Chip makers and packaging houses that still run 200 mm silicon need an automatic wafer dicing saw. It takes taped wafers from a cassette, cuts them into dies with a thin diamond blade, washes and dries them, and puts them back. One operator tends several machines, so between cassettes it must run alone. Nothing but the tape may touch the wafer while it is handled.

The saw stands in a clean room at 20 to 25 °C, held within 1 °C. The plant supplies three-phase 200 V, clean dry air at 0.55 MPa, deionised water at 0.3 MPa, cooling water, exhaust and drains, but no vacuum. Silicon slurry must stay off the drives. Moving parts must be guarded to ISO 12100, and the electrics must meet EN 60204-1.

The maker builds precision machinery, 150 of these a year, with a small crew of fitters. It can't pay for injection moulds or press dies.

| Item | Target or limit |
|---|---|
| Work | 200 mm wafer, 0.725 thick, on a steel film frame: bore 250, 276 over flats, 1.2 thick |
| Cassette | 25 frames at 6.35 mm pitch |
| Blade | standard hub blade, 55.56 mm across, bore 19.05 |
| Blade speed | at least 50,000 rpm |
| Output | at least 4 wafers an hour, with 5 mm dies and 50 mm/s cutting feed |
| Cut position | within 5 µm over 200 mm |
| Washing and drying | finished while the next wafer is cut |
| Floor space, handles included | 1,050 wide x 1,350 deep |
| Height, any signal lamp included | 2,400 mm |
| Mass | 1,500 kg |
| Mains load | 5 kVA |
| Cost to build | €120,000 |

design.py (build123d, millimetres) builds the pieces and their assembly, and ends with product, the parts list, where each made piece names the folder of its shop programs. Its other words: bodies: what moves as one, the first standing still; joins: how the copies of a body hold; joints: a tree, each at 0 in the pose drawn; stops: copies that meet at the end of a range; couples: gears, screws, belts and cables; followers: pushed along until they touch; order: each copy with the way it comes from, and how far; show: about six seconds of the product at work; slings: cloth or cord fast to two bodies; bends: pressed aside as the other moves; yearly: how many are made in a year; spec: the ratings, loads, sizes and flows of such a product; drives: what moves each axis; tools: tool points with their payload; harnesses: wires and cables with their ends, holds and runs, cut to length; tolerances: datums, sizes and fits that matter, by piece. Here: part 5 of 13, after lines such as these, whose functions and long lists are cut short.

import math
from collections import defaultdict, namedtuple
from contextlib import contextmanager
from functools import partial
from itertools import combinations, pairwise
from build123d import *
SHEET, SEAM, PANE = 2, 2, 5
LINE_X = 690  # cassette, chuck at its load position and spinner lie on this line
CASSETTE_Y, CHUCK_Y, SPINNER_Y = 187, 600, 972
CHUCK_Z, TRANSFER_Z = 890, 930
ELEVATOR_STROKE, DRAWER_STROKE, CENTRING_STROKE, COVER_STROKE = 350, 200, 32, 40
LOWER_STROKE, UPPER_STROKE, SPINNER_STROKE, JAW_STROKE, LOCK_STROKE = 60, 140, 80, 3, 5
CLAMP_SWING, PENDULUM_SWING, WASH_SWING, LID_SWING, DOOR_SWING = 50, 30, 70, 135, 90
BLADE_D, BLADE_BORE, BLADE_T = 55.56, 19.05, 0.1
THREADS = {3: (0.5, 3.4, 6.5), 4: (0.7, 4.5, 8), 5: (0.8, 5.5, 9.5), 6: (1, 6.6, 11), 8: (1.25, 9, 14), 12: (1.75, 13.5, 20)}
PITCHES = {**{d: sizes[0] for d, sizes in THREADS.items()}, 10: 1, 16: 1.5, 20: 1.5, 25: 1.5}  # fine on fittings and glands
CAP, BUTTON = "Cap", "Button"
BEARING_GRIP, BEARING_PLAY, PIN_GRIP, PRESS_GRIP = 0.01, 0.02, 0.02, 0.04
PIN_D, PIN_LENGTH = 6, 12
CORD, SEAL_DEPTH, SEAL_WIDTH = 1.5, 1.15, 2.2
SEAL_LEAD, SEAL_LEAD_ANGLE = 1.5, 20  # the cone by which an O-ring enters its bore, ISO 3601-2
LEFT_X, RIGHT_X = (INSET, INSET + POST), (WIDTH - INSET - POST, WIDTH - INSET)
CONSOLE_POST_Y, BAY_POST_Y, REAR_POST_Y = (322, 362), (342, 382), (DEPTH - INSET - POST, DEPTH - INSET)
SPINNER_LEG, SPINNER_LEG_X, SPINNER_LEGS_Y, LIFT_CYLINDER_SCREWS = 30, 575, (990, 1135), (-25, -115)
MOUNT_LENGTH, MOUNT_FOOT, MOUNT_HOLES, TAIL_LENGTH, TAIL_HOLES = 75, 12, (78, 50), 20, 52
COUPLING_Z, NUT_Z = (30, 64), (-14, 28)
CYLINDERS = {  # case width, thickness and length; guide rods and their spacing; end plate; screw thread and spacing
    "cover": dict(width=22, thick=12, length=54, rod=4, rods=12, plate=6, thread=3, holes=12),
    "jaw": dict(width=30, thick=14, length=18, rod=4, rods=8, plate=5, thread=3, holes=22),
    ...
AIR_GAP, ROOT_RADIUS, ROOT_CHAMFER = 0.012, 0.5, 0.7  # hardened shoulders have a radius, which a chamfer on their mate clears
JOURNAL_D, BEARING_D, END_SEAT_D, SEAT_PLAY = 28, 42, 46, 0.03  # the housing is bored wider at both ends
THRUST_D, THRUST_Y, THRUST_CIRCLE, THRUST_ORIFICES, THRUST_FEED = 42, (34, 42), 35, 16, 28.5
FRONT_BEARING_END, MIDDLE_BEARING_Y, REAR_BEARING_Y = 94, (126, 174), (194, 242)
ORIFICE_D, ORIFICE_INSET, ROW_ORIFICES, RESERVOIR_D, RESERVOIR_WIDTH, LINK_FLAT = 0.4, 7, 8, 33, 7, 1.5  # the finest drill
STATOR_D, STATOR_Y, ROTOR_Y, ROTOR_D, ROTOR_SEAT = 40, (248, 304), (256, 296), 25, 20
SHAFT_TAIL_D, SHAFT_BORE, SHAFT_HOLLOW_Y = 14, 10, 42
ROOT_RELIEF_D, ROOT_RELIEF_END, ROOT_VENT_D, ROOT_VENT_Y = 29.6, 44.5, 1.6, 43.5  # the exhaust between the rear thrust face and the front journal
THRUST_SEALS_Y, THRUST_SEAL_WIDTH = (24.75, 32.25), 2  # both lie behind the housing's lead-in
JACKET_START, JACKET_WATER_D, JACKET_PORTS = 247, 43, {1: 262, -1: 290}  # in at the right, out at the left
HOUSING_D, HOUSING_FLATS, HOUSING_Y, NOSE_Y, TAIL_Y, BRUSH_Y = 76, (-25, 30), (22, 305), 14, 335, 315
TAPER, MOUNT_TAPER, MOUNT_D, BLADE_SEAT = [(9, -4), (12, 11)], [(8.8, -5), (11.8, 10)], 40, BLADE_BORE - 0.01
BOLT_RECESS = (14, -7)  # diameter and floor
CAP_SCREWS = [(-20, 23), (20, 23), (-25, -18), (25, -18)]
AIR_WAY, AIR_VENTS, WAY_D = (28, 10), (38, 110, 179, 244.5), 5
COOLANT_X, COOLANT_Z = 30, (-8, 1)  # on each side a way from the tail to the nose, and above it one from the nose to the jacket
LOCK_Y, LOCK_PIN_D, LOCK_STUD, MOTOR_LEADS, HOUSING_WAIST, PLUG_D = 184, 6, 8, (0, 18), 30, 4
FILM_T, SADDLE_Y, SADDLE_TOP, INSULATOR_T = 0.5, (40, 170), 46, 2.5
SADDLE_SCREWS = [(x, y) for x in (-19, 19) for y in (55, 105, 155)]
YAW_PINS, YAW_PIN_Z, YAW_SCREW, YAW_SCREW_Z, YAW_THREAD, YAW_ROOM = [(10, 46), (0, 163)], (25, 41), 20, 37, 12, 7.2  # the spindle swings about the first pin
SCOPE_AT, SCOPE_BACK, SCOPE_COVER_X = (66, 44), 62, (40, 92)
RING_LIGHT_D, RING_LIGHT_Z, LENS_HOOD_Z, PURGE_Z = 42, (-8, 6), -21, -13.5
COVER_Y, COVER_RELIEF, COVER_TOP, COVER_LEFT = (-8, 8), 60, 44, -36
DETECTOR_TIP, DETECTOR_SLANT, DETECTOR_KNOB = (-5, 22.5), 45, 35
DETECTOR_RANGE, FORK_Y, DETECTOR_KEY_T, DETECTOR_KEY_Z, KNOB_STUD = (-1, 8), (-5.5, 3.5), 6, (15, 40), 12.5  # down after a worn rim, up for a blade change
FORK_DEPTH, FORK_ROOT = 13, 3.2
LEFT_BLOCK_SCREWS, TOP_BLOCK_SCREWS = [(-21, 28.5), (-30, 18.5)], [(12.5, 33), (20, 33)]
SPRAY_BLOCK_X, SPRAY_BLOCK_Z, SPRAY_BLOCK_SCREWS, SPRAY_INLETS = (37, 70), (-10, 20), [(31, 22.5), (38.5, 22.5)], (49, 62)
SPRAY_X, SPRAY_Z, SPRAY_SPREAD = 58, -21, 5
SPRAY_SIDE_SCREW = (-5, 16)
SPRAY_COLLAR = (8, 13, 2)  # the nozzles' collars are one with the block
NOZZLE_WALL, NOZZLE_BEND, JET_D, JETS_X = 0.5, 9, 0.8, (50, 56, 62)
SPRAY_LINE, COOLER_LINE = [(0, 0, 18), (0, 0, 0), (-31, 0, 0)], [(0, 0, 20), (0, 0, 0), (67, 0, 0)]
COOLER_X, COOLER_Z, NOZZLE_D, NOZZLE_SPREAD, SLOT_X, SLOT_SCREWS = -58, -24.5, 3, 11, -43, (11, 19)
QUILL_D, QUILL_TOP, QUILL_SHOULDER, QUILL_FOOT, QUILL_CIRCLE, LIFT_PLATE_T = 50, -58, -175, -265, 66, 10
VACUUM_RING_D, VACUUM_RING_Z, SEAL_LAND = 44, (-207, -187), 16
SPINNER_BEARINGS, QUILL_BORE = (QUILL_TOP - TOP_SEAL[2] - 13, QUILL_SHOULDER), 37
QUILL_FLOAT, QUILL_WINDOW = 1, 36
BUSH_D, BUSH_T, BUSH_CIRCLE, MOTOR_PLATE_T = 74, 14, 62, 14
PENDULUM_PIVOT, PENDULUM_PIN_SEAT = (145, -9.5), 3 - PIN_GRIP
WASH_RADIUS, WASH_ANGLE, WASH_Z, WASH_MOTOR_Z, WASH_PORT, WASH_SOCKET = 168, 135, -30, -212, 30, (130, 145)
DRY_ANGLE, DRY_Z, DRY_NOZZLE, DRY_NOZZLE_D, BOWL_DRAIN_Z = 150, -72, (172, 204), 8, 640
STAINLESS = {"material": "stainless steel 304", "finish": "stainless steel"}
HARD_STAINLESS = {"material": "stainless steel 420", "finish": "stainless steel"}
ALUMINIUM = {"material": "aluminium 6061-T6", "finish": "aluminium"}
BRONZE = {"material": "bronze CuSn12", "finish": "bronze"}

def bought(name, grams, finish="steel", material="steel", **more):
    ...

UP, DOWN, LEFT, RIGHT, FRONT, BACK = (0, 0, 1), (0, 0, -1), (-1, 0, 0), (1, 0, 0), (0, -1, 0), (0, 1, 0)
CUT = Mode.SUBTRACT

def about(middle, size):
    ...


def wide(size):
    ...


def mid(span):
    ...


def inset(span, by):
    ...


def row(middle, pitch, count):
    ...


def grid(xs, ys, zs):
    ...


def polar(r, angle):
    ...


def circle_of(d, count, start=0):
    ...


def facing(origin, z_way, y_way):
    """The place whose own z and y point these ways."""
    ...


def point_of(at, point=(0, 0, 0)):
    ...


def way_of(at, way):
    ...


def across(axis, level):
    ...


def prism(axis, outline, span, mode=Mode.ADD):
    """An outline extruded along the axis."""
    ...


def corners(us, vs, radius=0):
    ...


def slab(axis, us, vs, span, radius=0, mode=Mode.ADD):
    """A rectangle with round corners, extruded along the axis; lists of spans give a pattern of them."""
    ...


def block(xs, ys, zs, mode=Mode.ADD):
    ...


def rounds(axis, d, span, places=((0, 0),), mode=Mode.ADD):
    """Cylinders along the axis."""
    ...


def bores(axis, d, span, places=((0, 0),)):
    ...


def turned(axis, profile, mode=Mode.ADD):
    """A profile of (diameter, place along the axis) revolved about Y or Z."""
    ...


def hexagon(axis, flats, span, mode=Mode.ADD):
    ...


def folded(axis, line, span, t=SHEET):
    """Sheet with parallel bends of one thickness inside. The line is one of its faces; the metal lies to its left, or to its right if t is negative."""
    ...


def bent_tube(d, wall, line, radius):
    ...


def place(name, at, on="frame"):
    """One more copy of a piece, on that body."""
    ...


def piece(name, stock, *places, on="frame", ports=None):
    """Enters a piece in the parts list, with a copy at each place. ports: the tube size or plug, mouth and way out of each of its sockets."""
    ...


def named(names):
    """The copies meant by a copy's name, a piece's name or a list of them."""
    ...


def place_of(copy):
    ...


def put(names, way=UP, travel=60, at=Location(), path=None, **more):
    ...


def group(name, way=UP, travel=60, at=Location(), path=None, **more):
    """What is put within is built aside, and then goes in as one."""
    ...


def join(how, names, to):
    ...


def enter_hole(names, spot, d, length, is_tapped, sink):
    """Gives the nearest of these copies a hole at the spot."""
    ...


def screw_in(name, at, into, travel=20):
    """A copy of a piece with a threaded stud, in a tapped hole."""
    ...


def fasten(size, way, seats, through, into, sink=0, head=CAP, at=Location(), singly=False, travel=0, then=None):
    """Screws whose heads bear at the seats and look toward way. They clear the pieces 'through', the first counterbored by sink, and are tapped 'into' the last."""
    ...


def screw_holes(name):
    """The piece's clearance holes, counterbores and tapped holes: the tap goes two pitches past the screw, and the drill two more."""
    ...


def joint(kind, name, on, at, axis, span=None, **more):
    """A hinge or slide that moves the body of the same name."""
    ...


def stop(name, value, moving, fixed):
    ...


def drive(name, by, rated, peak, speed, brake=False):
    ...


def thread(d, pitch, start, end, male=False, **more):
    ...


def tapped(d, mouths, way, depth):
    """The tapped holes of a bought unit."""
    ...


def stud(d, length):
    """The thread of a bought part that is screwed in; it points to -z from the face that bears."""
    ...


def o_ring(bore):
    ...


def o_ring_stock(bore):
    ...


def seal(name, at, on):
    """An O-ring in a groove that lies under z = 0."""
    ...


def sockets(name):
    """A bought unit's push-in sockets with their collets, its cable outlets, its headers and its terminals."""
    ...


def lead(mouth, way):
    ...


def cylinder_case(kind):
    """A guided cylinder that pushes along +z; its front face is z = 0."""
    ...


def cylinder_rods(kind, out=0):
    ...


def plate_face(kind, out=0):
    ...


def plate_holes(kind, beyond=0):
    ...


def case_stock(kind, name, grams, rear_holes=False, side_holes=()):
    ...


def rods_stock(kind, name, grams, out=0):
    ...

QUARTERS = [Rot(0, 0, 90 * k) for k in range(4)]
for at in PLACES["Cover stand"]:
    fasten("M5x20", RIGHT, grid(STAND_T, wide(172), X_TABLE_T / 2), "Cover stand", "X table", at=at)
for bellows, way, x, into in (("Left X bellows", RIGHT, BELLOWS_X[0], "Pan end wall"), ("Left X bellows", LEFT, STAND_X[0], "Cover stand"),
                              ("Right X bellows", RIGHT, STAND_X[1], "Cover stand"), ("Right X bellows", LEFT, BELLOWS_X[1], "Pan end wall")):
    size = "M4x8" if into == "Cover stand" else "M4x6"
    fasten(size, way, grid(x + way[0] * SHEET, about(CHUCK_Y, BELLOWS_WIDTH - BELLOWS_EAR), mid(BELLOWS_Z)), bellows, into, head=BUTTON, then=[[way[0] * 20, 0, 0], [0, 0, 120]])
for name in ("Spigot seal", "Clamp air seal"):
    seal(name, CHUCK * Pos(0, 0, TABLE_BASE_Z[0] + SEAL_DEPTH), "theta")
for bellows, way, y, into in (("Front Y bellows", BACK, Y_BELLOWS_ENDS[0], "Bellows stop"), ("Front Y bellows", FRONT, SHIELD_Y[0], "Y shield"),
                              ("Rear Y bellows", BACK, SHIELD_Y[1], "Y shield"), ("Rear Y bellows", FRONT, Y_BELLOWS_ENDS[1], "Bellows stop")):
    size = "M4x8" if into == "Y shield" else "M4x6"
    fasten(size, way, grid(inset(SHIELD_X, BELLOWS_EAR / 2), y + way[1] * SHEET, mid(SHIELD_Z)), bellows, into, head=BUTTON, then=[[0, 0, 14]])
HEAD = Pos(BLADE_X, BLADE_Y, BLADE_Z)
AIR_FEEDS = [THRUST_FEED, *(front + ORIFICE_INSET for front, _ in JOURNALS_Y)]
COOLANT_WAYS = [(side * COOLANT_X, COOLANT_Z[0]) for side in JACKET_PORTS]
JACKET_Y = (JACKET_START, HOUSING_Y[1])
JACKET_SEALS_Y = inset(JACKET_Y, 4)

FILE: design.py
HOUSING_BORES = [(END_SEAT_D, (HOUSING_Y[0], FRONT_BEARING_END)), (BEARING_D, (FRONT_BEARING_END, MIDDLE_BEARING_Y[1])), (HOUSING_WAIST, (MIDDLE_BEARING_Y[1], REAR_BEARING_Y[0])),
                 (BEARING_D, (REAR_BEARING_Y[0], JACKET_START)), (END_SEAT_D, JACKET_Y)]
HOUSING_MOUTH_D = END_SEAT_D + 2 * SEAL_LEAD * math.tan(math.radians(SEAL_LEAD_ANGLE))
YAW_THREADS = [(side * (PIN_D / 2 + YAW_THREAD), YAW_PINS[1][1], YAW_SCREW_Z) for side in (-1, 1)]
SPINDLE_MOTOR = "frameless synchronous motor 40 x 56, 1.2 kW, 0.19 N m, 60000 rpm, with hall encoder"
SCOPE_HOLES = grid(about(SCOPE_AT[0], 20), SCOPE_BACK, (45, 65))


def housing_section(span):
    """Flat below, so that it clears the wafer behind the blade; flat above for the bracket."""
    rounds("Y", HOUSING_D, span)
    block(wide(HOUSING_D), span, HOUSING_FLATS, Mode.INTERSECT)


def air_journal(span, seat):
    """A reservoir near each end feeds a row of orifices; a flat links the two. The sleeves are bonded in on one ground mandrel, which sets them in line and leaves their bores unstrained."""
    outside, bore = seat - SEAT_PLAY, JOURNAL_D + 2 * AIR_GAP
    turned("Y", [(bore, span[0]), (outside - 1, span[0]), (outside, span[0] + 0.5), (outside, span[1] - 0.5), (outside - 1, span[1]), (bore, span[1])])
    for y in inset(span, ORIFICE_INSET):
        turned("Y", [corner[:2] for corner in corners((RESERVOIR_D, seat), about(y, RESERVOIR_WIDTH))], CUT)
        with Locations(*(Pos(0, y, 0) * Rot(0, 360 * k / ROW_ORIFICES, 0) for k in range(ROW_ORIFICES // 2))):
            Cylinder(ORIFICE_D / 2, RESERVOIR_D + 2, mode=CUT)
    block(wide(seat), inset(span, ORIFICE_INSET), (outside / 2 - LINK_FLAT, seat), CUT)


def rims(builder, d, *levels):
    """The round edges of this diameter at these places along the spindle."""
    return [edge for edge in builder.edges().filter_by(GeomType.CIRCLE) if any(math.dist((2 * edge.radius, edge.arc_center.Y), (d, y)) < 0.001 for y in levels)]


def coolant_turn(x, width, span, mode=CUT):
    """The oval that links one side's two coolant ways at the nose."""
    with BuildSketch(across("Y", span[0])) as oval:
        with Locations((x, mid(COOLANT_Z))):
            SlotCenterToCenter(COOLANT_Z[1] - COOLANT_Z[0], width, rotation=90)
    extrude(oval.sketch, span[1] - span[0], dir=BACK, mode=mode)


@piece("Spindle housing", STAINLESS, HEAD, on="z axis")
def make_spindle_housing():
    """Air runs forward along one deep drilling and across to the bearings. Coolant goes to the nose and back on the right,
    round the stator's jacket, and to the nose and back on the left. A cone at each mouth leads the O-rings in; its edges and those of the ports are polished round."""
    with BuildPart() as p:
        front, back = HOUSING_Y
        housing_section(HOUSING_Y)
        for d, span in HOUSING_BORES:
            bores("Y", d, span)
        for mouth, seat in zip(HOUSING_Y, inset(HOUSING_Y, SEAL_LEAD)):
            turned("Y", [(0, mouth), (HOUSING_MOUTH_D, mouth), (END_SEAT_D, seat), (0, seat)], CUT)
        bores("Y", WAY_D, (AIR_FEEDS[0] - 2, back), [AIR_WAY])
        bores("X", PLUG_D, (0, HOUSING_D / 2), [(y, AIR_WAY[1]) for y in AIR_FEEDS])
        bores("X", 3.5, (-HOUSING_D / 2, 0), [(y, AIR_WAY[1]) for y in AIR_VENTS])
        bores("Y", WAY_D, HOUSING_Y, COOLANT_WAYS)
        for side, y in JACKET_PORTS.items():
            bores("Y", WAY_D, (front, y + 3), [(side * COOLANT_X, COOLANT_Z[1])])
            bores("X", PLUG_D, (0, side * HOUSING_D / 2), [(y, COOLANT_Z[1])])
            coolant_turn(side * COOLANT_X, 6.5, (front, front + 5))
            coolant_turn(side * COOLANT_X, 10, (front, front + SEAL_DEPTH))
        bores("Z", LOCK_PIN_D, (0, HOUSING_FLATS[1]), [(0, LOCK_Y)])
        bores("Z", PIN_D + 0.05, (YAW_PIN_Z[0], HOUSING_FLATS[1]), YAW_PINS)
        screw_holes("Spindle housing")
    return p.part


@piece("Stator jacket", BRONZE, HEAD, on="z axis")
def make_stator_jacket():
    """The coolant flows all round it, between two O-rings."""
    with BuildPart() as p:
        rounds("Y", END_SEAT_D - SEAT_PLAY, JACKET_Y)
        chamfer(p.edges().filter_by(GeomType.CIRCLE), 0.5)
        bores("Y", STATOR_D, JACKET_Y)
        for floor, span in ((JACKET_WATER_D, inset(JACKET_Y, 8)), *((END_SEAT_D - 2 * SEAL_DEPTH, about(y, SEAL_WIDTH)) for y in JACKET_SEALS_Y)):
            turned("Y", [corner[:2] for corner in corners((floor, END_SEAT_D), span)], CUT)
    return p.part


@piece("Jacket seal", o_ring_stock(JACKET_WATER_D), *(HEAD * facing((0, y, 0), BACK, UP) for y in JACKET_SEALS_Y), on="z axis")
def make_jacket_seal():
    with BuildPart() as p:
        o_ring(END_SEAT_D - SEAL_DEPTH - CORD)  # stretched into its groove
    return p.part


@piece("Nose seal", bought("O-ring 13 x 1.5, laid oval", 0.2, "black rubber", "rubber FKM"), *(HEAD * Pos(x, HOUSING_Y[0] + SEAL_DEPTH / 2, 0) for x, _ in COOLANT_WAYS), on="z axis")
def make_nose_seal():
    with BuildPart() as p:
        coolant_turn(0, 10, wide(CORD), Mode.ADD)
        coolant_turn(0, 10 - 2 * CORD, wide(CORD))
        fillet(p.edges(), 0.7)
    return p.part


LOCK = HEAD * Pos(0, LOCK_Y, HOUSING_FLATS[1])
LOCK_AIR = f"locking pin air cylinder, hardened pin {LOCK_PIN_D}, stroke {LOCK_STROKE}, spring return, nose M10 x 1, with reed switch"


@piece("Shaft lock cylinder", bought(LOCK_AIR, 30, "nickel", "brass", threads=stud(10, LOCK_STUD)), LOCK, on="z axis", ports={"air": (4, (0, 12, 18), BACK), **lead((0, 0, 25), UP)})
def make_shaft_lock_cylinder():
    """The spindle can't start until its switch sees the pin drawn back."""
    with BuildPart() as p:
        rounds("Z", 10, (-LOCK_STUD, 0))
        hexagon("Z", 14, (0, 25))
        bores("Z", LOCK_PIN_D, (-LOCK_STUD, 10))
        sockets("Shaft lock cylinder")
    return p.part


@piece("Shaft lock pin", bought(LOCK_AIR, 3, "stainless steel"), LOCK, on="shaft lock")
def make_shaft_lock_pin():
    """Drops into the stopped shaft for a blade change, between two bearings; the housing guides it to 1 from the journal."""
    with BuildPart() as p:
        tip, d = HOUSING_WAIST / 2 - HOUSING_FLATS[1], LOCK_PIN_D - 0.1
        turned("Z", [(0, tip), (d - 1, tip), (d, tip + 1), (d, 10), (0, 10)])
    return p.part


@piece("Drilling plug", bought("expander plug 4 x 4", 0.4, **STAINLESS), *(HEAD * Pos(AIR_WAY[0] + 3.5, y, AIR_WAY[1]) for y in AIR_FEEDS),
       *(HEAD * Pos(side * (COOLANT_X + 5.5) - 2, y, COOLANT_Z[1]) for side, y in JACKET_PORTS.items()), on="z axis")
def make_drilling_plug():
    with BuildPart() as p:
        rounds("X", PLUG_D + PIN_GRIP, (0, 4))
    return p.part


@piece("Front air bearing", BRONZE, HEAD, on="z axis")
def make_front_air_bearing():
    """The relief at its mouth gathers the spent air of the thrust face and the journal for the shaft's vents."""
    with BuildPart() as p:
        face = THRUST_Y[1] + AIR_GAP
        air_journal((face, FRONT_BEARING_END), END_SEAT_D)
        bores("Y", ROOT_RELIEF_D, (face, ROOT_RELIEF_END))
        bores("Y", ORIFICE_D, (face, face + ORIFICE_INSET), circle_of(THRUST_CIRCLE, THRUST_ORIFICES))
    return p.part


@piece("Rear air bearing", BRONZE, HEAD, HEAD * Pos(0, MIDDLE_BEARING_Y[0] - REAR_BEARING_Y[0], 0), on="z axis")
def make_rear_air_bearing():
    with BuildPart() as p:
        air_journal(REAR_BEARING_Y, BEARING_D)
    return p.part


@piece("Thrust spacer", BRONZE, HEAD, on="z axis")
def make_thrust_spacer():
    """Lapped two air gaps longer than the shaft's collar; the spent air leaves through its holes and groove."""
    with BuildPart() as p:
        rounds("Y", END_SEAT_D - SEAT_PLAY, inset(THRUST_Y, -AIR_GAP))
        bores("Y", THRUST_D + 0.6, inset(THRUST_Y, -AIR_GAP))
        turned("Y", [corner[:2] for corner in corners((END_SEAT_D - 1.2, END_SEAT_D), about(AIR_VENTS[0], 4))], CUT)
        bores("X", 2, wide(END_SEAT_D), [(AIR_VENTS[0], 0)])
    return p.part


@piece("Thrust air bearing", BRONZE, HEAD, on="z axis")
def make_thrust_air_bearing():
    """It comes out ahead of the shaft, so it isn't bonded: an O-ring seals each side of its supply groove."""
    with BuildPart() as p:
        face, outside, (a, b) = THRUST_Y[0] - AIR_GAP, END_SEAT_D - SEAT_PLAY, about(THRUST_FEED, PLUG_D)
        turned("Y", [(JOURNAL_D + 0.2, HOUSING_Y[0]), (outside, HOUSING_Y[0]), (outside, a), (RESERVOIR_D, a), (RESERVOIR_D, b), (outside, b), (outside, face), (JOURNAL_D + 0.2, face)])
        chamfer(rims(p, JOURNAL_D + 0.2, face), ROOT_CHAMFER)
        for y in THRUST_SEALS_Y:
            turned("Y", [corner[:2] for corner in corners((END_SEAT_D - 2 * SEAL_DEPTH, END_SEAT_D), about(y, THRUST_SEAL_WIDTH))], CUT)
        bores("Y", ORIFICE_D, (b, face), circle_of(THRUST_CIRCLE, THRUST_ORIFICES))  # in the middle of the land
    return p.part


@piece("Spindle shaft", {**HARD_STAINLESS, "threads": [thread(5, 0.8, (0, TAPER[0][1], 0), (0, 7, 0), left=True)]}, HEAD, on="spindle")
def make_spindle_shaft():
    """Hollow, and borne up to the motor's rotor: its first critical speed lies over 70,000 rpm.
    Four holes behind the collar vent its root into the bore, which opens through the lock hole to the housing's third vent."""
    with BuildPart() as p:
        (shoulder, neck), seat, end = ROTOR_Y, ROTOR_SEAT + PRESS_GRIP, BRUSH_Y + 6
        turned("Y", [(0, TAPER[0][1]), *TAPER, (JOURNAL_D, TAPER[1][1]), (JOURNAL_D, THRUST_Y[0]), (THRUST_D, THRUST_Y[0]), (THRUST_D, THRUST_Y[1]), (JOURNAL_D, THRUST_Y[1]),
                     (JOURNAL_D, REAR_BEARING_Y[1] + 2), (ROTOR_D - 1, REAR_BEARING_Y[1] + 4), (ROTOR_D - 1, shoulder), (seat, shoulder), (seat, neck), (ROTOR_SEAT - 1, neck + 2),
                     (SHAFT_TAIL_D, neck + 2), (SHAFT_TAIL_D, end), (0, end)])
        fillet(rims(p, JOURNAL_D, *THRUST_Y), ROOT_RADIUS)
        turned("Y", [(0, TAPER[0][1]), (5, TAPER[0][1]), (5, 7), (4.2, 7), (4.2, 9), (0, 10)], CUT)
        bores("Y", SHAFT_BORE, (SHAFT_HOLLOW_Y, end))
        bores("X", ROOT_VENT_D, wide(JOURNAL_D), [(ROOT_VENT_Y, 0)])
        bores("Z", ROOT_VENT_D, wide(JOURNAL_D), [(0, ROOT_VENT_Y)])
        bores("Z", LOCK_PIN_D + 0.2, wide(JOURNAL_D), [(0, LOCK_Y)])
    return p.part


@piece("Spindle motor rotor", bought(SPINDLE_MOTOR, 55), HEAD, on="spindle")
def make_spindle_motor_rotor():
    with BuildPart() as p:
        rounds("Y", ROTOR_D, ROTOR_Y)
        bores("Y", ROTOR_SEAT, STATOR_Y)
    return p.part


@piece("Spindle motor stator", bought(SPINDLE_MOTOR, 280, "copper"), HEAD, on="z axis", ports=lead((MOTOR_LEADS[0], STATOR_Y[1], MOTOR_LEADS[1]), BACK))
def make_spindle_motor_stator():
    with BuildPart() as p:
        rounds("Y", STATOR_D - 0.04, ROTOR_Y)
        rounds("Y", STATOR_D - 3, STATOR_Y)
        bores("Y", ROTOR_D + 0.6, STATOR_Y)
    return p.part


@piece("Nose cap", STAINLESS, HEAD, on="z axis")
def make_nose_cap():
    """Bearing air leaves round the shaft, and keeps the water out."""
    with BuildPart() as p:
        housing_section((NOSE_Y, HOUSING_Y[0]))
        bores("Y", JOURNAL_D + 0.3, (NOSE_Y, HOUSING_Y[0]))
        screw_holes("Nose cap")
    return p.part


@piece("Tail cap", {**STAINLESS, "threads": [thread(8, 1.25, (side * HOUSING_D / 2, BRUSH_Y, 0), (side * 17, BRUSH_Y, 0)) for side in (-1, 1)]}, HEAD, on="z axis")
def make_tail_cap():
    with BuildPart() as p:
        span, ways = (HOUSING_Y[1], TAIL_Y), [AIR_WAY, *COOLANT_WAYS]
        housing_section(span)
        bores("Y", 16, (span[0], BRUSH_Y + 11))
        bores("Y", 4.2, span, ways)
        bores("Y", WAY_D + 2 * CORD + 0.2, (span[0], span[0] + SEAL_DEPTH), ways)
        bores("Y", 10, span, [MOTOR_LEADS])
        bores("X", 6.75, wide(HOUSING_D), [(BRUSH_Y, 0)])
        for side in (-1, 1):
            bores("X", 8, (side * 17, side * HOUSING_D / 2), [(BRUSH_Y, 0)])
        screw_holes("Tail cap")
    return p.part


def gland(d, flats, length, cable):
    hexagon("Z", flats, (0, 3.5))
    turned("Z", [(0, -8), (d, -8), (d, 0), (d - 0.8, 0), (d - 0.8, 5.5), (flats + 2.2, 5.5), (flats + 2.2, length - 6), (d - 0.8, length), (0, length)])
    bores("Z", cable, (-8, length))


@piece("Spindle gland", bought("cable gland M16 x 1.5, IP68", 22, "nickel", "brass", threads=stud(16, 8)))
def make_spindle_gland():
    with BuildPart() as p:
        gland(16, 19, 25, 8)
    return p.part

@piece("Shaft brush", bought("sprung carbon brush in an insulating holder M8, with its terminal in the cap", 4, "black plastic", "PBT-GF30", threads=[thread(8, 1.25, (38, 0, 0), (20, 0, 0), True)]), *(HEAD * Pos(0, BRUSH_Y, 0) * Rot(0, turn, 0) for turn in (0, 180)), on="z axis")
def make_shaft_brush():
    """The contact circuit runs from one brush through the shaft to the other; the holders keep it off the tail cap."""
    with BuildPart() as p:
        rounds("X", 4, (SHAFT_TAIL_D / 2, 20))
        rounds("X", 8, (20, HOUSING_D / 2))
        hexagon("X", 10, (HOUSING_D / 2, HOUSING_D / 2 + 4))
    return p.part


@piece("Blade mount", {**HARD_STAINLESS, "threads": [thread(18, 1, (0, -6.2, 0), (0, -11, 0), True, left=True)]}, HEAD, on="spindle")
def make_blade_mount():
    """Blade spindle for hub blades: seat 19.05. The blade turns clockwise from the front, so nut and bolt have left-hand threads."""
    with BuildPart() as p:
        turned("Y", [(5.5, BOLT_RECESS[1]), BOLT_RECESS, (BOLT_RECESS[0], -11), (17, -11), (18, -10.5), (18, -6.2), (16.5, -6.2), (16.5, -4.6), (BLADE_SEAT - 0.6, -4.6), (BLADE_SEAT, -4.3), (BLADE_SEAT, 0),
                     (MOUNT_D, 0), (MOUNT_D, 2.5), (26, 6), (26, 10), *MOUNT_TAPER[::-1], (5.5, -5)])
        fillet(rims(p, BLADE_SEAT, 0), ROOT_RADIUS)
    return p.part


@piece("Mount bolt", bought("stainless cap screw M5 x 12, left-hand", 3, "stainless steel", threads=[thread(5, 0.8, (0, 0, 0), (0, 0, -12), True, left=True)]), HEAD * facing((0, BOLT_RECESS[1], 0), FRONT, UP), on="spindle")
def make_mount_bolt():
    with BuildPart() as p:
        turned("Z", [(0, -12), (5, -12), (5, 0), (9, 0), (9, 4), (8, 4.5), (0, 4.5)])
        hexagon("Z", 4, (2, 4.5), CUT)
    return p.part


@piece("Hub blade", bought("hub blade 55.56 x 19.05, nickel-bonded diamond", 18, "dark grey paint", "aluminium"), HEAD, on="spindle")
def make_hub_blade():
    with BuildPart() as p:
        turned("Y", [(BLADE_BORE, 0), (BLADE_D, 0), (BLADE_D, -BLADE_T), (53.6, -BLADE_T), (53.6, -0.5), (48, -2), (44, -4.5), (36, -4.5), (36, -6), (BLADE_BORE, -6)])
        chamfer(rims(p, BLADE_BORE, 0), ROOT_CHAMFER)
    return p.part


@piece("Blade nut", {**HARD_STAINLESS, "threads": [thread(18, 1, (0, -6, 0), (0, -10, 0), left=True)]}, HEAD, on="spindle")
def make_blade_nut():
    with BuildPart() as p:
        turned("Y", [(18, -6), (34, -6), (38, -7.5), (38, -10.5), (37, -11), (25, -11), (24, -10), (18, -10)])
        bores("Y", 2.5, (-11, -7.5), circle_of(31, 4))  # for the pin spanner
        bores("Y", 3, (-11, -10.4), [polar(15.5, angle) for angle in (47, 104)])  # balancing
    return p.part


@piece("Insulating film", {"material": "polyester film", "finish": "white plastic"}, HEAD * Pos(0, 0, HOUSING_FLATS[1]), on="z axis")
def make_insulating_film():
    with BuildPart() as p:
        block(wide(52), SADDLE_Y, (0, FILM_T))
        bores("Z", PIN_D + 0.5, (0, FILM_T), YAW_PINS)
        screw_holes("Insulating film")
    return p.part


@piece("Insulating washer", bought(f"insulating zirconia shoulder washer M5, steel-faced flange 11 x {INSULATOR_T}, sleeve 7 x 15", 2.6, "white plastic", "ceramic ZrO2"), *(HEAD * Pos(x, y, SADDLE_TOP) for x, y in SADDLE_SCREWS), on="z axis")
def make_insulating_washer():
    """Of ceramic, which takes no set under the screw."""
    with BuildPart() as p:
        turned("Z", [(5.2, -15), (6.9, -15), (6.9, 0), (11, 0), (11, INSULATOR_T), (5.2, INSULATOR_T)])
    return p.part


@piece("Spindle bracket", {**STAINLESS, "threads": [thread(4, 0.7, (x, y, z), (math.copysign(YAW_ROOM / 2, x), y, z)) for x, y, z in YAW_THREADS]}, HEAD, on="z axis")
def make_spindle_bracket():
    """Holds the spindle close to its nose. Two screws push the rear dowel to set the blade parallel to X, and lock it there."""
    with BuildPart() as p:
        foot = HOUSING_FLATS[1] + FILM_T
        prism("Y", [(-30, foot), (30, foot), (30, SADDLE_TOP), (0, SADDLE_TOP), (0, 130), (-13, 130), (-13, SADDLE_TOP), (-30, SADDLE_TOP)], SADDLE_Y)
        bores("Z", 7.2, (foot, SADDLE_TOP), SADDLE_SCREWS)
        for d, at in zip((PIN_D + PIN_GRIP, YAW_ROOM), YAW_PINS):
            bores("Z", d, (foot, YAW_PIN_Z[1] + 1), [at])
        for x, y, z in YAW_THREADS:
            bores("X", 4, (0, x), [(y, z)])  # M4
            bores("X", THREADS[4][1], (x, math.copysign(30, x)), [(y, z)])
            bores("X", THREADS[4][2], [math.copysign(reach, x) for reach in (PIN_D / 2 + YAW_SCREW - 1, 30)], [(y, z)])
        screw_holes("Spindle bracket")
    return p.part


@piece("Spindle dowel", bought("insulating zirconia dowel pin 6 x 16", 3, "white plastic", "ceramic ZrO2"), *(HEAD * Pos(*at) for at in YAW_PINS), on="z axis")
def make_spindle_dowel():
    with BuildPart() as p:
        rounds("Z", PIN_D, YAW_PIN_Z)
        chamfer(p.edges().filter_by(GeomType.CIRCLE), 0.5)
    return p.part


@piece("Microscope holder", ALUMINIUM, HEAD, on="z axis")
def make_microscope_holder():
    with BuildPart() as p:
        end = SCOPE_COVER_X[1] - SHEET
        prism("Z", [(30, SCOPE_BACK), (end, SCOPE_BACK), (end, SCOPE_BACK + 12), (40, SCOPE_BACK + 12, 8.5), (40, 135), (30, 135)], (31, 80))
        screw_holes("Microscope holder")
    return p.part


@piece("Microscope", bought("alignment microscope with camera, coaxial and ring lights, 24 V 6 W, IP67, with window and air-purged lens hood", 450, "black paint", "aluminium", threads=tapped(4, SCOPE_HOLES, FRONT, 9)), HEAD, on="z axis",
       ports={"purge": (4, (SCOPE_AT[0], SCOPE_AT[1] + RING_LIGHT_D / 2 + 4, PURGE_Z), BACK),
              **{name: (plug, (SCOPE_AT[0], SCOPE_AT[1] + 19, z), BACK, RIGHT) for name, plug, z in (("camera", "M12 8", 106), ("lights", "M8 3", 123))}})
def make_microscope():
    """Purge air fills the hood under the window and leaves by the sight hole, against the spray."""
    with BuildPart() as p:
        rounds("Z", RING_LIGHT_D, (LENS_HOOD_Z, RING_LIGHT_Z[1]), [SCOPE_AT])
        rounds("Z", 28, (RING_LIGHT_Z[1], 100), [SCOPE_AT])
        block(about(SCOPE_AT[0], 32), (SCOPE_AT[1] - 16, SCOPE_BACK), (35, 75))
        slab("Z", about(SCOPE_AT[0], 30), about(SCOPE_AT[1], 30), (100, 130), 2)
        bores("Z", RING_LIGHT_D - 6, (LENS_HOOD_Z + 2, RING_LIGHT_Z[0]), [SCOPE_AT])
        bores("Z", 16, (LENS_HOOD_Z, RING_LIGHT_Z[0]), [SCOPE_AT])
        sockets("Microscope")
        screw_holes("Microscope")
    return p.part


@piece("Microscope cover", STAINLESS, HEAD, on="z axis")
def make_microscope_cover():
    with BuildPart() as p:
        left, right = SCOPE_COVER_X
        folded("Z", [(left, SCOPE_BACK - 2), (left, 17), (right, 17), (right, SCOPE_BACK + 14)], (-20, 140))
        screw_holes("Microscope cover")
    return p.part


# ======== Blade cover, nozzles and breakage detector
SLANT = Pos(DETECTOR_TIP[0], 0, DETECTOR_TIP[1]) * Rot(0, -DETECTOR_SLANT, 0)  # its z runs up the slant
DETECTOR, KEY_HOLE = HEAD * SLANT, SLANT * facing((DETECTOR_KEY_T, mid(FORK_Y), DETECTOR_KNOB), RIGHT, BACK)
COVER_CYLINDER = HEAD * facing((-14, 24, COVER_TOP + 6), LEFT, UP)
COVER_ARM_X = point_of(HEAD.inverse() * COVER_CYLINDER, (0, 0, plate_face("cover")))[0]
COVER_AIR = f"twin-rod air cylinder 6 x {COVER_STROKE}, with two reed switches"


def on_slant(side, z):
    """The point at height z on the detector's lower (0) or upper flank."""
    dx, dz = polar(side, DETECTOR_SLANT)
    return DETECTOR_TIP[0] + dx - (z - DETECTOR_TIP[1] - dz) * math.tan(math.radians(DETECTOR_SLANT)), z


@piece("Cover back plate", STAINLESS, HEAD, on="z axis")
def make_cover_back_plate():
    with BuildPart() as p:
        span = (COVER_Y[1], NOSE_Y)
        prism("Y", [(COVER_LEFT, -6), (SPRAY_BLOCK_X[1], -6), (SPRAY_BLOCK_X[1], SPRAY_BLOCK_Z[1]), (44, SPRAY_BLOCK_Z[1], 2), (44, 28), (30, 28, 2), (30, COVER_TOP), (COVER_LEFT, COVER_TOP)], span)
        block((-12, 30), (NOSE_Y, 35), (COVER_TOP - 8, COVER_TOP))
        bores("Y", 44, span)
        screw_holes("Cover back plate")
    return p.part


@piece("Cover left block", {**STAINLESS, "threads": tapped(4, [point_of(KEY_HOLE)], way_of(KEY_HOLE, DOWN), DETECTOR_KEY_T + 1)}, HEAD, on="z axis")
def make_cover_left_block():
    """The detector slides along the key on its slant, and the knob clamps it down there."""
    with BuildPart() as p:
        prism("Y", [(COVER_LEFT, -2), (-20, -2), on_slant(0, 20), on_slant(0, COVER_TOP), (COVER_LEFT, COVER_TOP)], COVER_Y)
        bores("Y", COVER_RELIEF, COVER_Y)
        (low, high), t = DETECTOR_KEY_Z, DETECTOR_KEY_T
        toe, root, *crest = (tuple(point_of(SLANT, (x, 0, z))[::2]) for x, z in ((0, low - 5), (0, low), (t, low), (t, high), (0, high)))
        prism("Y", [toe, (*root, 3.2), *crest[:2], (*crest[2], 3.2), (COVER_LEFT, crest[-1][1]), (COVER_LEFT, toe[1])], inset(FORK_Y, 0.05))
        with Locations(KEY_HOLE):
            for d, depth in ((4, t + 1), (4 - PITCHES[4], t + 2.5)):
                Cylinder(d / 2, 2 * depth, mode=CUT)  # M4
        screw_holes("Cover left block")
    return p.part


@piece("Cover top block", STAINLESS, HEAD, on="z axis")
def make_cover_top_block():
    with BuildPart() as p:
        prism("Y", [on_slant(13.2, 28.5), (30, 28.5), (30, COVER_TOP), on_slant(13.2, COVER_TOP)], COVER_Y)
        bores("Y", 3, COVER_Y, [(16.5, 41), (27, 41)])
        screw_holes("Cover top block")
    return p.part


@piece("Detector body", STAINLESS, DETECTOR, on="detector")
def make_detector_body():
    """Its fork straddles the blade's rim; the light guides lie in the grooves of its two faces."""
    with BuildPart() as p:
        face = COVER_Y[0] - 1
        prism("Y", [(0.1, 0), (13, 0), (13, 50), (4, 50), (4, 43, 1), (7, 43), (7, 40), (0.1, 40)], (face, COVER_Y[1] - 0.5))
        block((0, 7), (face, face + 0.3), (0, 40), CUT)  # the seam along its face
        slab("X", FORK_Y, wide(2 * FORK_DEPTH), (0, 13), FORK_ROOT, CUT)
        block((0, DETECTOR_KEY_T), FORK_Y, (0, 50), CUT)
        slab("X", about(mid(FORK_Y), 4.2), inset([DETECTOR_KNOB - end for end in DETECTOR_RANGE[::-1]], -2), (0, 13), 2, CUT)
        for span in ((face, COVER_Y[0] + 1), (COVER_Y[1] - 2.5, COVER_Y[1])):
            slab("Y", (1, 5), (1.5, 42), span, 1.9, CUT)
        bores("Y", 1.5, COVER_Y, [(3, 3.5)])
    return p.part


@piece("Detector light guide", bought("side-view fibre sensor head 3.8 x 38", 1, "black plastic", "PBT-GF30"), *(DETECTOR * Pos(3, y, 1.6) for y in (COVER_Y[0] + 0.25, COVER_Y[1] - 1.75)), on="detector",
       ports=lead((0, 0, 38), UP))
def make_detector_light_guide():
    with BuildPart() as p:
        slab("Y", wide(3.8), (0, 38), wide(1.5), 1.85)
    return p.part


@piece("Detector knob", {**STAINLESS, "threads": [thread(4, 0.7, (0, 0, -5), (0, 0, -KNOB_STUD), True)]}, DETECTOR * facing((13, mid(FORK_Y), DETECTOR_KNOB), RIGHT, BACK), on="detector knob")
def make_detector_knob():
    with BuildPart() as p:
        turned("Z", [(0, -KNOB_STUD), (3.2, -KNOB_STUD), (4, 0.4 - KNOB_STUD), (4, -5), (3, -5), (3, -3.8), (4, -3.8), (4, 0), (8, 0), (8, 21), (7, 22), (0, 22)])
    return p.part


@piece("Spray block", STAINLESS, HEAD, on="z axis")
def make_spray_block():
    """One inlet feeds the shower jet onto the blade's rim, the other the two spray nozzles."""
    with BuildPart() as p:
        (left, right), (low, top) = SPRAY_BLOCK_X, SPRAY_BLOCK_Z
        prism("Y", [(right, low), (right, top), (43, top), (43, 27), (18, 27), (18, 25.5), (left - 5, 15), (left - 5, low)], COVER_Y)
        prism("Z", [(left, COVER_Y[0]), (left - 5, COVER_Y[0] + 5), (left - 5, COVER_Y[0])], (low, 13), CUT)
        width, length, proud = SPRAY_COLLAR
        slab("Z", about(SPRAY_X, width), wide(length), (low - proud, low), 3.5)
        slab("Y", about(SPRAY_X, width + 1), about(low, 9), (COVER_Y[0], -length / 2), 1.4, CUT)
        for x, floor in zip(SPRAY_INLETS, (5, -3)):
            bores("Z", 4.2, (floor, top), [(x, 0)])
        bores("X", 1.5, (left - 5, SPRAY_INLETS[0]), [(0, 7)])
        bores("Y", 3, COVER_Y, [(35.5, 16.5)])
        bores("X", PLUG_D, (SPRAY_X - 2, right))
        bores("Z", NOZZLE_D + 0.05, (low - proud, 1), [(SPRAY_X, y) for y in wide(SPRAY_SPREAD)])
        screw_holes("Spray block")
    return p.part


@piece("Spray nozzle", STAINLESS, *(HEAD * Pos(SPRAY_X, y, SPRAY_Z) for y in wide(SPRAY_SPREAD)), on="z axis")
def make_spray_nozzle():
    with BuildPart() as p:
        bent_tube(NOZZLE_D, NOZZLE_WALL, SPRAY_LINE, NOZZLE_BEND)
    return p.part


@piece("Water fitting", bought("push-in fitting M5 for tube 6", 6, "white plastic", "PBT-GF30", threads=stud(5, 4)), ports={"tube": (6, (0, 0, 29.5), UP)})
def make_water_fitting():
    with BuildPart() as p:
        hexagon("Z", 10, (0, 13))
        turned("Z", [(0, -4), (5, -4), (5, 13), (10, 13), (10, 18), (12, 18), (12, 27), (9, 27), (9, 28), (12.5, 28), (12.5, 29.5), (0, 29.5)])
        turned("Z", [(0, -4), (2.5, -4), (2.5, 16), (6, 16), (6, 29.5), (0, 29.5)], CUT)
    return p.part


@piece("Cover cylinder case", case_stock("cover", COVER_AIR, 40), COVER_CYLINDER, on="z axis", ports={"out": (4, (5, 10, -28), BACK), "back": (4, (5, 10, -18), BACK), **lead((-5, 6, -6), BACK)})
def make_cover_cylinder_case():
    with BuildPart() as p:
        cylinder_case("cover")
        sockets("Cover cylinder case")
        screw_holes("Cover cylinder case")
    return p.part


@piece("Cover cylinder rod", rods_stock("cover", COVER_AIR, 17), COVER_CYLINDER, on="blade cover")
def make_cover_cylinder_rod():
    with BuildPart() as p:
        cylinder_rods("cover")
        screw_holes("Cover cylinder rod")
    return p.part


@piece("Cooler arm", STAINLESS, HEAD, on="blade cover")
def make_cooler_arm():
    """Draws the cooler nozzles away to the left for a blade change."""
    with BuildPart() as p:
        edge = COVER_LEFT - 0.5
        prism("Y", [(-50, 4), (edge, 4), (edge, COVER_TOP + 1, 1.2), (COVER_ARM_X, COVER_TOP + 1), (COVER_ARM_X, COVER_TOP + 11), (-50, COVER_TOP + 11)], (COVER_Y[1], NOSE_Y - 0.5))
        block((COVER_ARM_X - 5, COVER_ARM_X), (NOSE_Y - 0.5, 35), (COVER_TOP + 1, COVER_TOP + 11))
        screw_holes("Cooler arm")
    return p.part


@piece("Cooler block", STAINLESS, HEAD, on="blade cover")
def make_cooler_block():
    """The slot sets the nozzles' height as the blade wears."""
    with BuildPart() as p:
        edge = COVER_LEFT - 0.5
        prism("Y", [(-66, -10), (edge, -10), (edge, 31), (-50, 31), (-50, 22, 2), (-66, 22)], COVER_Y)
        slab("Y", about(SLOT_X, 4.5), (8, 27), COVER_Y, 2.2, CUT)
        slab("Y", about(SLOT_X, 8.5), (6, 29), (COVER_Y[0], COVER_Y[0] + 4.5), 4.2, CUT)
        bores("Z", 4.2, (-2, 22), [(COOLER_X, 0)])
        bores("Y", 4, (COVER_Y[0], 6.5), [(COOLER_X, -2)])  # shut by the splash plate
        bores("Z", NOZZLE_D + 0.05, (-10, -2), [(COOLER_X, y) for y in wide(NOZZLE_SPREAD)])
        screw_holes("Cooler block")
    return p.part


def cooler_nozzle(side):
    """Its jets look toward the blade, which lies on this side in y."""
    bent_tube(NOZZLE_D, NOZZLE_WALL, COOLER_LINE, NOZZLE_BEND)
    bores("Y", JET_D, (0, side * NOZZLE_D), [(x, 0) for x in JETS_X])


@piece("Cooler nozzle", STAINLESS, HEAD * Pos(COOLER_X, -NOZZLE_SPREAD / 2, COOLER_Z), on="blade cover")
def make_cooler_nozzle():
    with BuildPart() as p:
        cooler_nozzle(1)
    return p.part


@piece("Rear cooler nozzle", STAINLESS, HEAD * Pos(COOLER_X, NOZZLE_SPREAD / 2, COOLER_Z), on="blade cover")
def make_rear_cooler_nozzle():
    with BuildPart() as p:
        cooler_nozzle(-1)
    return p.part


@piece("Nozzle plug", bought("stainless pin 1.95 x 4", 0.1, **STAINLESS), *(HEAD * Pos(COOLER_X, y, COOLER_Z) * Pos(*COOLER_LINE[-1]) for y in wide(NOZZLE_SPREAD)), on="blade cover")
def make_nozzle_plug():
    with BuildPart() as p:
        rounds("X", NOZZLE_D - 2 * NOZZLE_WALL - 0.05, (-4, 0))
    return p.part


@piece("Splash plate", STAINLESS, HEAD, on="blade cover")
def make_splash_plate():
    with BuildPart() as p:
        prism("Y", [(-63, -25), (-12, -25), (-12, -23), (-37, -4), (-37, 3), (-63, 3)], (COVER_Y[0] - 1, COVER_Y[0]))
    return p.part


joint("hinge", "spindle", "z axis", point_of(HEAD, (0, FRONT_BEARING_END, 0)), BACK)
drive("spindle", ["Spindle motor stator", "Spindle motor rotor"], 0.19, 0.3, 360000)
joint("slide", "shaft lock", "z axis", point_of(LOCK), DOWN, (0, LOCK_STROKE))
drive("shaft lock", ["Shaft lock cylinder", "Shaft lock pin"], 10, 11, 100)
joint("slide", "blade cover", "z axis", point_of(COVER_CYLINDER), LEFT, (0, COVER_STROKE))
drive("blade cover", ["Cover cylinder case", "Cover cylinder rod"], 25, 28, 100)
joint("screw", "detector knob", "z axis", point_of(place_of("Detector knob-1")), way_of(DETECTOR, RIGHT), (0, 9 * 360), pitch=PITCHES[4], comes_out=True)
joint("slide", "detector", "z axis", point_of(DETECTOR, (DETECTOR_KEY_T, mid(FORK_Y), mid(DETECTOR_KEY_Z))), way_of(DETECTOR, UP), DETECTOR_RANGE,
      after={"detector knob": 180}, holds_by=named(["Detector knob", "Detector body"]))
for end in DETECTOR_RANGE:
    stop("detector", end, "Detector body", "Detector knob")
with group("cutting head", FRONT, 900):
    put("Spindle housing")
    put(named("Drilling plug")[:-1], RIGHT, 10)
    put(named("Drilling plug")[-1], LEFT, 10)
    join("press", "Drilling plug", "Spindle housing")
    put("Rear air bearing-2", FRONT, 170)
    put("Front air bearing", FRONT, 100)
    put("Rear air bearing-1", BACK, 130)
    put("Spindle shaft", FRONT, 320)
    with group("stator jacket", BACK, 90):
        put("Stator jacket")
        put("Jacket seal-1", FRONT, 10)
        put("Jacket seal-2", BACK, 10)
    put(["Spindle motor stator", "Spindle motor rotor"], BACK, 110)
    put("Thrust spacer", FRONT)
    with group("thrust bearing", FRONT):
        put("Thrust air bearing")
        for y, way in zip(THRUST_SEALS_Y, (FRONT, BACK)):
            put(place("Jacket seal", HEAD * facing((0, y, 0), BACK, UP), "z axis"), way, 10)
    put("Nose seal", FRONT)
    put("Nose cap", FRONT)
    fasten("M4x12", FRONT, [(x, NOSE_Y + 4.5, z) for x, z in CAP_SCREWS], "Nose cap", "Spindle housing", 4.5, at=HEAD)
    for x, z in (AIR_WAY, *COOLANT_WAYS):
        seal("Port seal", HEAD * facing((x, HOUSING_Y[1] + SEAL_DEPTH, z), BACK, UP), "z axis")
    put("Tail cap", BACK)
    fasten("M4x20", BACK, [(x, TAIL_Y - 18, z) for x, z in CAP_SCREWS], "Tail cap", "Spindle housing", 18, at=HEAD)
    bearing_fitting, feed_fitting, return_fitting = (screw_in("Hose fitting", HEAD * facing((x, TAIL_Y, z), BACK, UP), "Tail cap") for x, z in (AIR_WAY, *COOLANT_WAYS))
    screw_in("Spindle gland", HEAD * facing((MOTOR_LEADS[0], TAIL_Y, MOTOR_LEADS[1]), BACK, UP), "Tail cap")
    enter_hole("Spindle housing", LOCK, 10, LOCK_STUD, True, 0)
    put(["Shaft lock cylinder", "Shaft lock pin"])
    put("Shaft brush-1", RIGHT)
    put("Shaft brush-2", LEFT)
    put("Spindle dowel", UP, 10)
    put("Insulating film")
    put("Spindle bracket")
    for way in (LEFT, RIGHT):
        put(place(f"Cap screw M4x{YAW_SCREW}", HEAD * facing((way[0] * (PIN_D / 2 + YAW_SCREW), YAW_PINS[1][1], YAW_SCREW_Z), way, UP), "z axis"), way, 30)
    put("Insulating washer", UP, 100)
    fasten("M5x25", UP, [(x, y, SADDLE_TOP + INSULATOR_T) for x, y in SADDLE_SCREWS], "Insulating film", "Spindle housing", at=HEAD)
    put("Cover back plate", FRONT)
    fasten("M3x6", FRONT, [(x, COVER_Y[1] + 3.5, z) for x, z in ((-29, 3), (0, 26.5), (31, 3))], "Cover back plate", "Nose cap", 3.5, BUTTON, HEAD)
    put("Blade mount", FRONT)
    put("Mount bolt", FRONT)
    put("Hub blade", FRONT)
    put("Blade nut", FRONT)
    put(["Cover cylinder case", "Cover cylinder rod"])
    fasten("M3x16", BACK, grid(0, 4, (-8, -38)), "Cover cylinder case", "Cover back plate", 2, at=COVER_CYLINDER)
    put("Cooler arm", LEFT)
    fasten("M3x10", UP, plate_holes("cover", 5), "Cooler arm", "Cover cylinder rod", at=COVER_CYLINDER)
    with group("breakage detector", UP, 80):
        put("Cover left block")
        put("Detector body", RIGHT, 20, DETECTOR)
        put("Detector light guide-1", FRONT)
        put("Detector light guide-2", BACK)
        put("Detector knob", RIGHT, 20, DETECTOR)
    put("Cover top block", FRONT)
    with group("spray block", FRONT):
        put("Spray block")
        put("Spray nozzle", DOWN)
        shower_fitting, spray_fitting = (screw_in("Water fitting", HEAD * Pos(x, 0, SPRAY_BLOCK_Z[1]), "Spray block") for x in SPRAY_INLETS)
        spray_plug = place("Drilling plug", HEAD * Pos(SPRAY_BLOCK_X[1] - 4, 0, 0), "z axis")
        put(spray_plug, RIGHT, 10)
        join("press", spray_plug, "Spray block")
        fasten("M3x6", RIGHT, [(SPRAY_BLOCK_X[1], *SPRAY_SIDE_SCREW)], [], "Spray block", head=BUTTON, at=HEAD)
    fasten("M3x16", FRONT, [(x, COVER_Y[0] + 5, z) for x, z in SPRAY_BLOCK_SCREWS], "Spray block", "Cover back plate", 5, at=HEAD)
    with group("blade cooler", LEFT, 90):
        put("Cooler block")
        put("Splash plate", FRONT)
        put(["Cooler nozzle", "Rear cooler nozzle"], DOWN)
        put("Nozzle plug", RIGHT, 10)
        cooler_fitting = screw_in("Water fitting", HEAD * Pos(COOLER_X, 0, 22), "Cooler block")
    for name, screws, into in (("Cover left block", LEFT_BLOCK_SCREWS, "Cover back plate"), ("Cover top block", TOP_BLOCK_SCREWS, "Cover back plate"),
                               ("Cooler block", [(SLOT_X, z) for z in SLOT_SCREWS], "Cooler arm")):
        fasten("M4x16", FRONT, [(x, COVER_Y[0] + 4.5, z) for x, z in screws], name, into, 4.5, at=HEAD)
    put("Microscope holder", RIGHT)
    fasten("M5x20", RIGHT, grid(40, (88, 124), 38), "Microscope holder", "Spindle bracket", at=HEAD)
    right_tie = screw_in("Tie mount", HEAD * facing((35, 105, 80), UP, LEFT), "Microscope holder")
    put("Microscope", RIGHT)
    fasten("M4x20", BACK, [(x, y + 12, z) for x, y, z in SCOPE_HOLES], "Microscope holder", "Microscope", at=HEAD)
    put("Microscope cover", UP, 170)
    fasten("M4x12", RIGHT, grid(SCOPE_COVER_X[1], SCOPE_BACK + 6, (38, 73)), "Microscope cover", "Microscope holder", head=BUTTON, at=HEAD)
fasten("M6x25", LEFT, grid(-13, row(mid(SADDLE_Y), 45, 3), (75, 115)), "Spindle bracket", "Z slide", at=HEAD)
left_ties = [screw_in("Tie mount", HEAD * facing((-13, 83, z), LEFT, UP), "Spindle bracket") for z in (108, 123)]
join("glue", ["Front air bearing", "Rear air bearing", "Stator jacket", "Spindle dowel"], "Spindle housing")
join("press", "Spindle motor rotor", "Spindle shaft")
join("glue", "Spindle motor stator", "Stator jacket")
join("glue", "Detector light guide", "Detector body")
join("glue", "Spray nozzle", "Spray block")
join("glue", ["Cooler nozzle", "Rear cooler nozzle"], "Cooler block")
join("glue", "Nozzle plug-1", "Cooler nozzle")
join("glue", "Nozzle plug-2", "Rear cooler nozzle")
join("weld", "Splash plate", "Cooler block")
put("Exhaust duct", BACK, 100)
join("glue", "Exhaust duct", ["Mist baffle", "Chamber wall"])


# ======== Spinner
SPINNER = Pos(LINE_X, SPINNER_Y, CHUCK_Z)
WASH_AT = polar(WASH_RADIUS, WASH_ANGLE)
WASH = SPINNER * Pos(*WASH_AT)
DRYER = SPINNER * Rot(0, 0, DRY_ANGLE) * facing((0, 0, DRY_Z), RIGHT, UP)
WASH_PIVOT = WASH * Pos(0, 0, WASH_MOTOR_Z) * Rot(0, 0, -WASH_SWING / 2)
QUILL_END = SPINNER * facing((0, 0, QUILL_FOOT), DOWN, BACK)
SPINNER_MOTOR = QUILL_END * Pos(0, 0, MOTOR_PLATE_T)
WASH_MOTOR = WASH * facing((0, 0, WASH_MOTOR_Z), DOWN, BACK)
SPINNER_CYLINDER = facing((SPINNER_LEG_X + (SPINNER_LEG + CYLINDERS["spinner"]["thick"]) / 2, SPINNER_LEGS_Y[0], CHUCK_Z + QUILL_SHOULDER - plate_face("spinner", SPINNER_STROKE)), UP, RIGHT)
PENDULUMS = [SPINNER * quarter * Pos(PENDULUM_PIVOT[0], 0, PENDULUM_PIVOT[1]) for quarter in QUARTERS]
POST_NOTCH = (RIGHT_X[0] - LINE_X - 2, REAR_POST_Y[0] - SPINNER_Y - 2)
SPINNER_AIR = f"guided air cylinder 32 x {SPINNER_STROKE}, with end lock, exhaust throttles and two reed switches"
SPINNER_SERVO = "high-inertia AC servo motor 750 W 200 V, 2.4 N m, flange 110, rotor 7 kg cm2, with absolute encoder"
WASH_STEPPER = "stepper motor flange 42, 0.4 N m, with encoder"


@piece("Spinner cylinder case", case_stock("spinner", SPINNER_AIR, 1400), SPINNER_CYLINDER,
       ports={"up": (6, (-36, -24, -125), FRONT), "down": (6, (-36, -24, -45), FRONT), **lead((36, -20, -12), FRONT)})
def make_spinner_cylinder_case():
    with BuildPart() as p:
        cylinder_case("spinner")
        sockets("Spinner cylinder case")
        screw_holes("Spinner cylinder case")
    return p.part


@piece("Spinner cylinder rod", rods_stock("spinner", SPINNER_AIR, 700, SPINNER_STROKE), SPINNER_CYLINDER, on="spinner lift")
def make_spinner_cylinder_rod():
    with BuildPart() as p:
        cylinder_rods("spinner", SPINNER_STROKE)
        screw_holes("Spinner cylinder rod")
    return p.part


@piece("Spinner lift plate", STAINLESS, SPINNER * Pos(0, 0, QUILL_SHOULDER), on="spinner lift")
def make_spinner_lift_plate():
    with BuildPart() as p:
        slab("Z", (-100, 45), (-45, 68), (0, LIFT_PLATE_T), 8)
        bores("Z", QUILL_D + 0.2, (0, LIFT_PLATE_T))
        screw_holes("Spinner lift plate")
    return p.part


@piece("Spinner quill", ALUMINIUM, SPINNER, on="spinner lift")
def make_spinner_quill():
    """The upper bearing locates the shaft; the lower one slides in its seat as the quill warms."""
    with BuildPart() as p:
        upper, lower, seat, (ring_low, ring_top) = SPINNER_BEARINGS[0], SPINNER_BEARINGS[1] + 12 + QUILL_FLOAT, 42 - BEARING_GRIP, VACUUM_RING_Z
        turned("Z", [(seat, QUILL_TOP), (QUILL_D, QUILL_TOP), (QUILL_D, QUILL_SHOULDER), (84, QUILL_SHOULDER), (84, QUILL_FOOT), (50, QUILL_FOOT), (50, QUILL_FOOT + 3), (46, QUILL_FOOT + 3),
                     (46, ring_low - 2), (VACUUM_RING_D, ring_low), (VACUUM_RING_D, ring_top), (42 + BEARING_PLAY, ring_top), (42 + BEARING_PLAY, lower), (QUILL_BORE, lower), (QUILL_BORE, upper), (seat, upper)])
        slab("X", wide(QUILL_WINDOW), tuple(QUILL_FOOT + MOUNT_LENGTH - z for z in COUPLING_Z), (0, 42), 5.5, CUT)  # reaches the clamp screws of both the coupling's hubs
        bores("X", 3, (0, 42), [(0, ring_top + 3)])  # vent: the vacuum draws no air through the bearings
        bores("Y", 13, (41, 42), [(0, mid(VACUUM_RING_Z))])
        bores("Y", 4.2, (0, 42), [(0, mid(VACUUM_RING_Z))])
        screw_holes("Spinner quill")
    return p.part
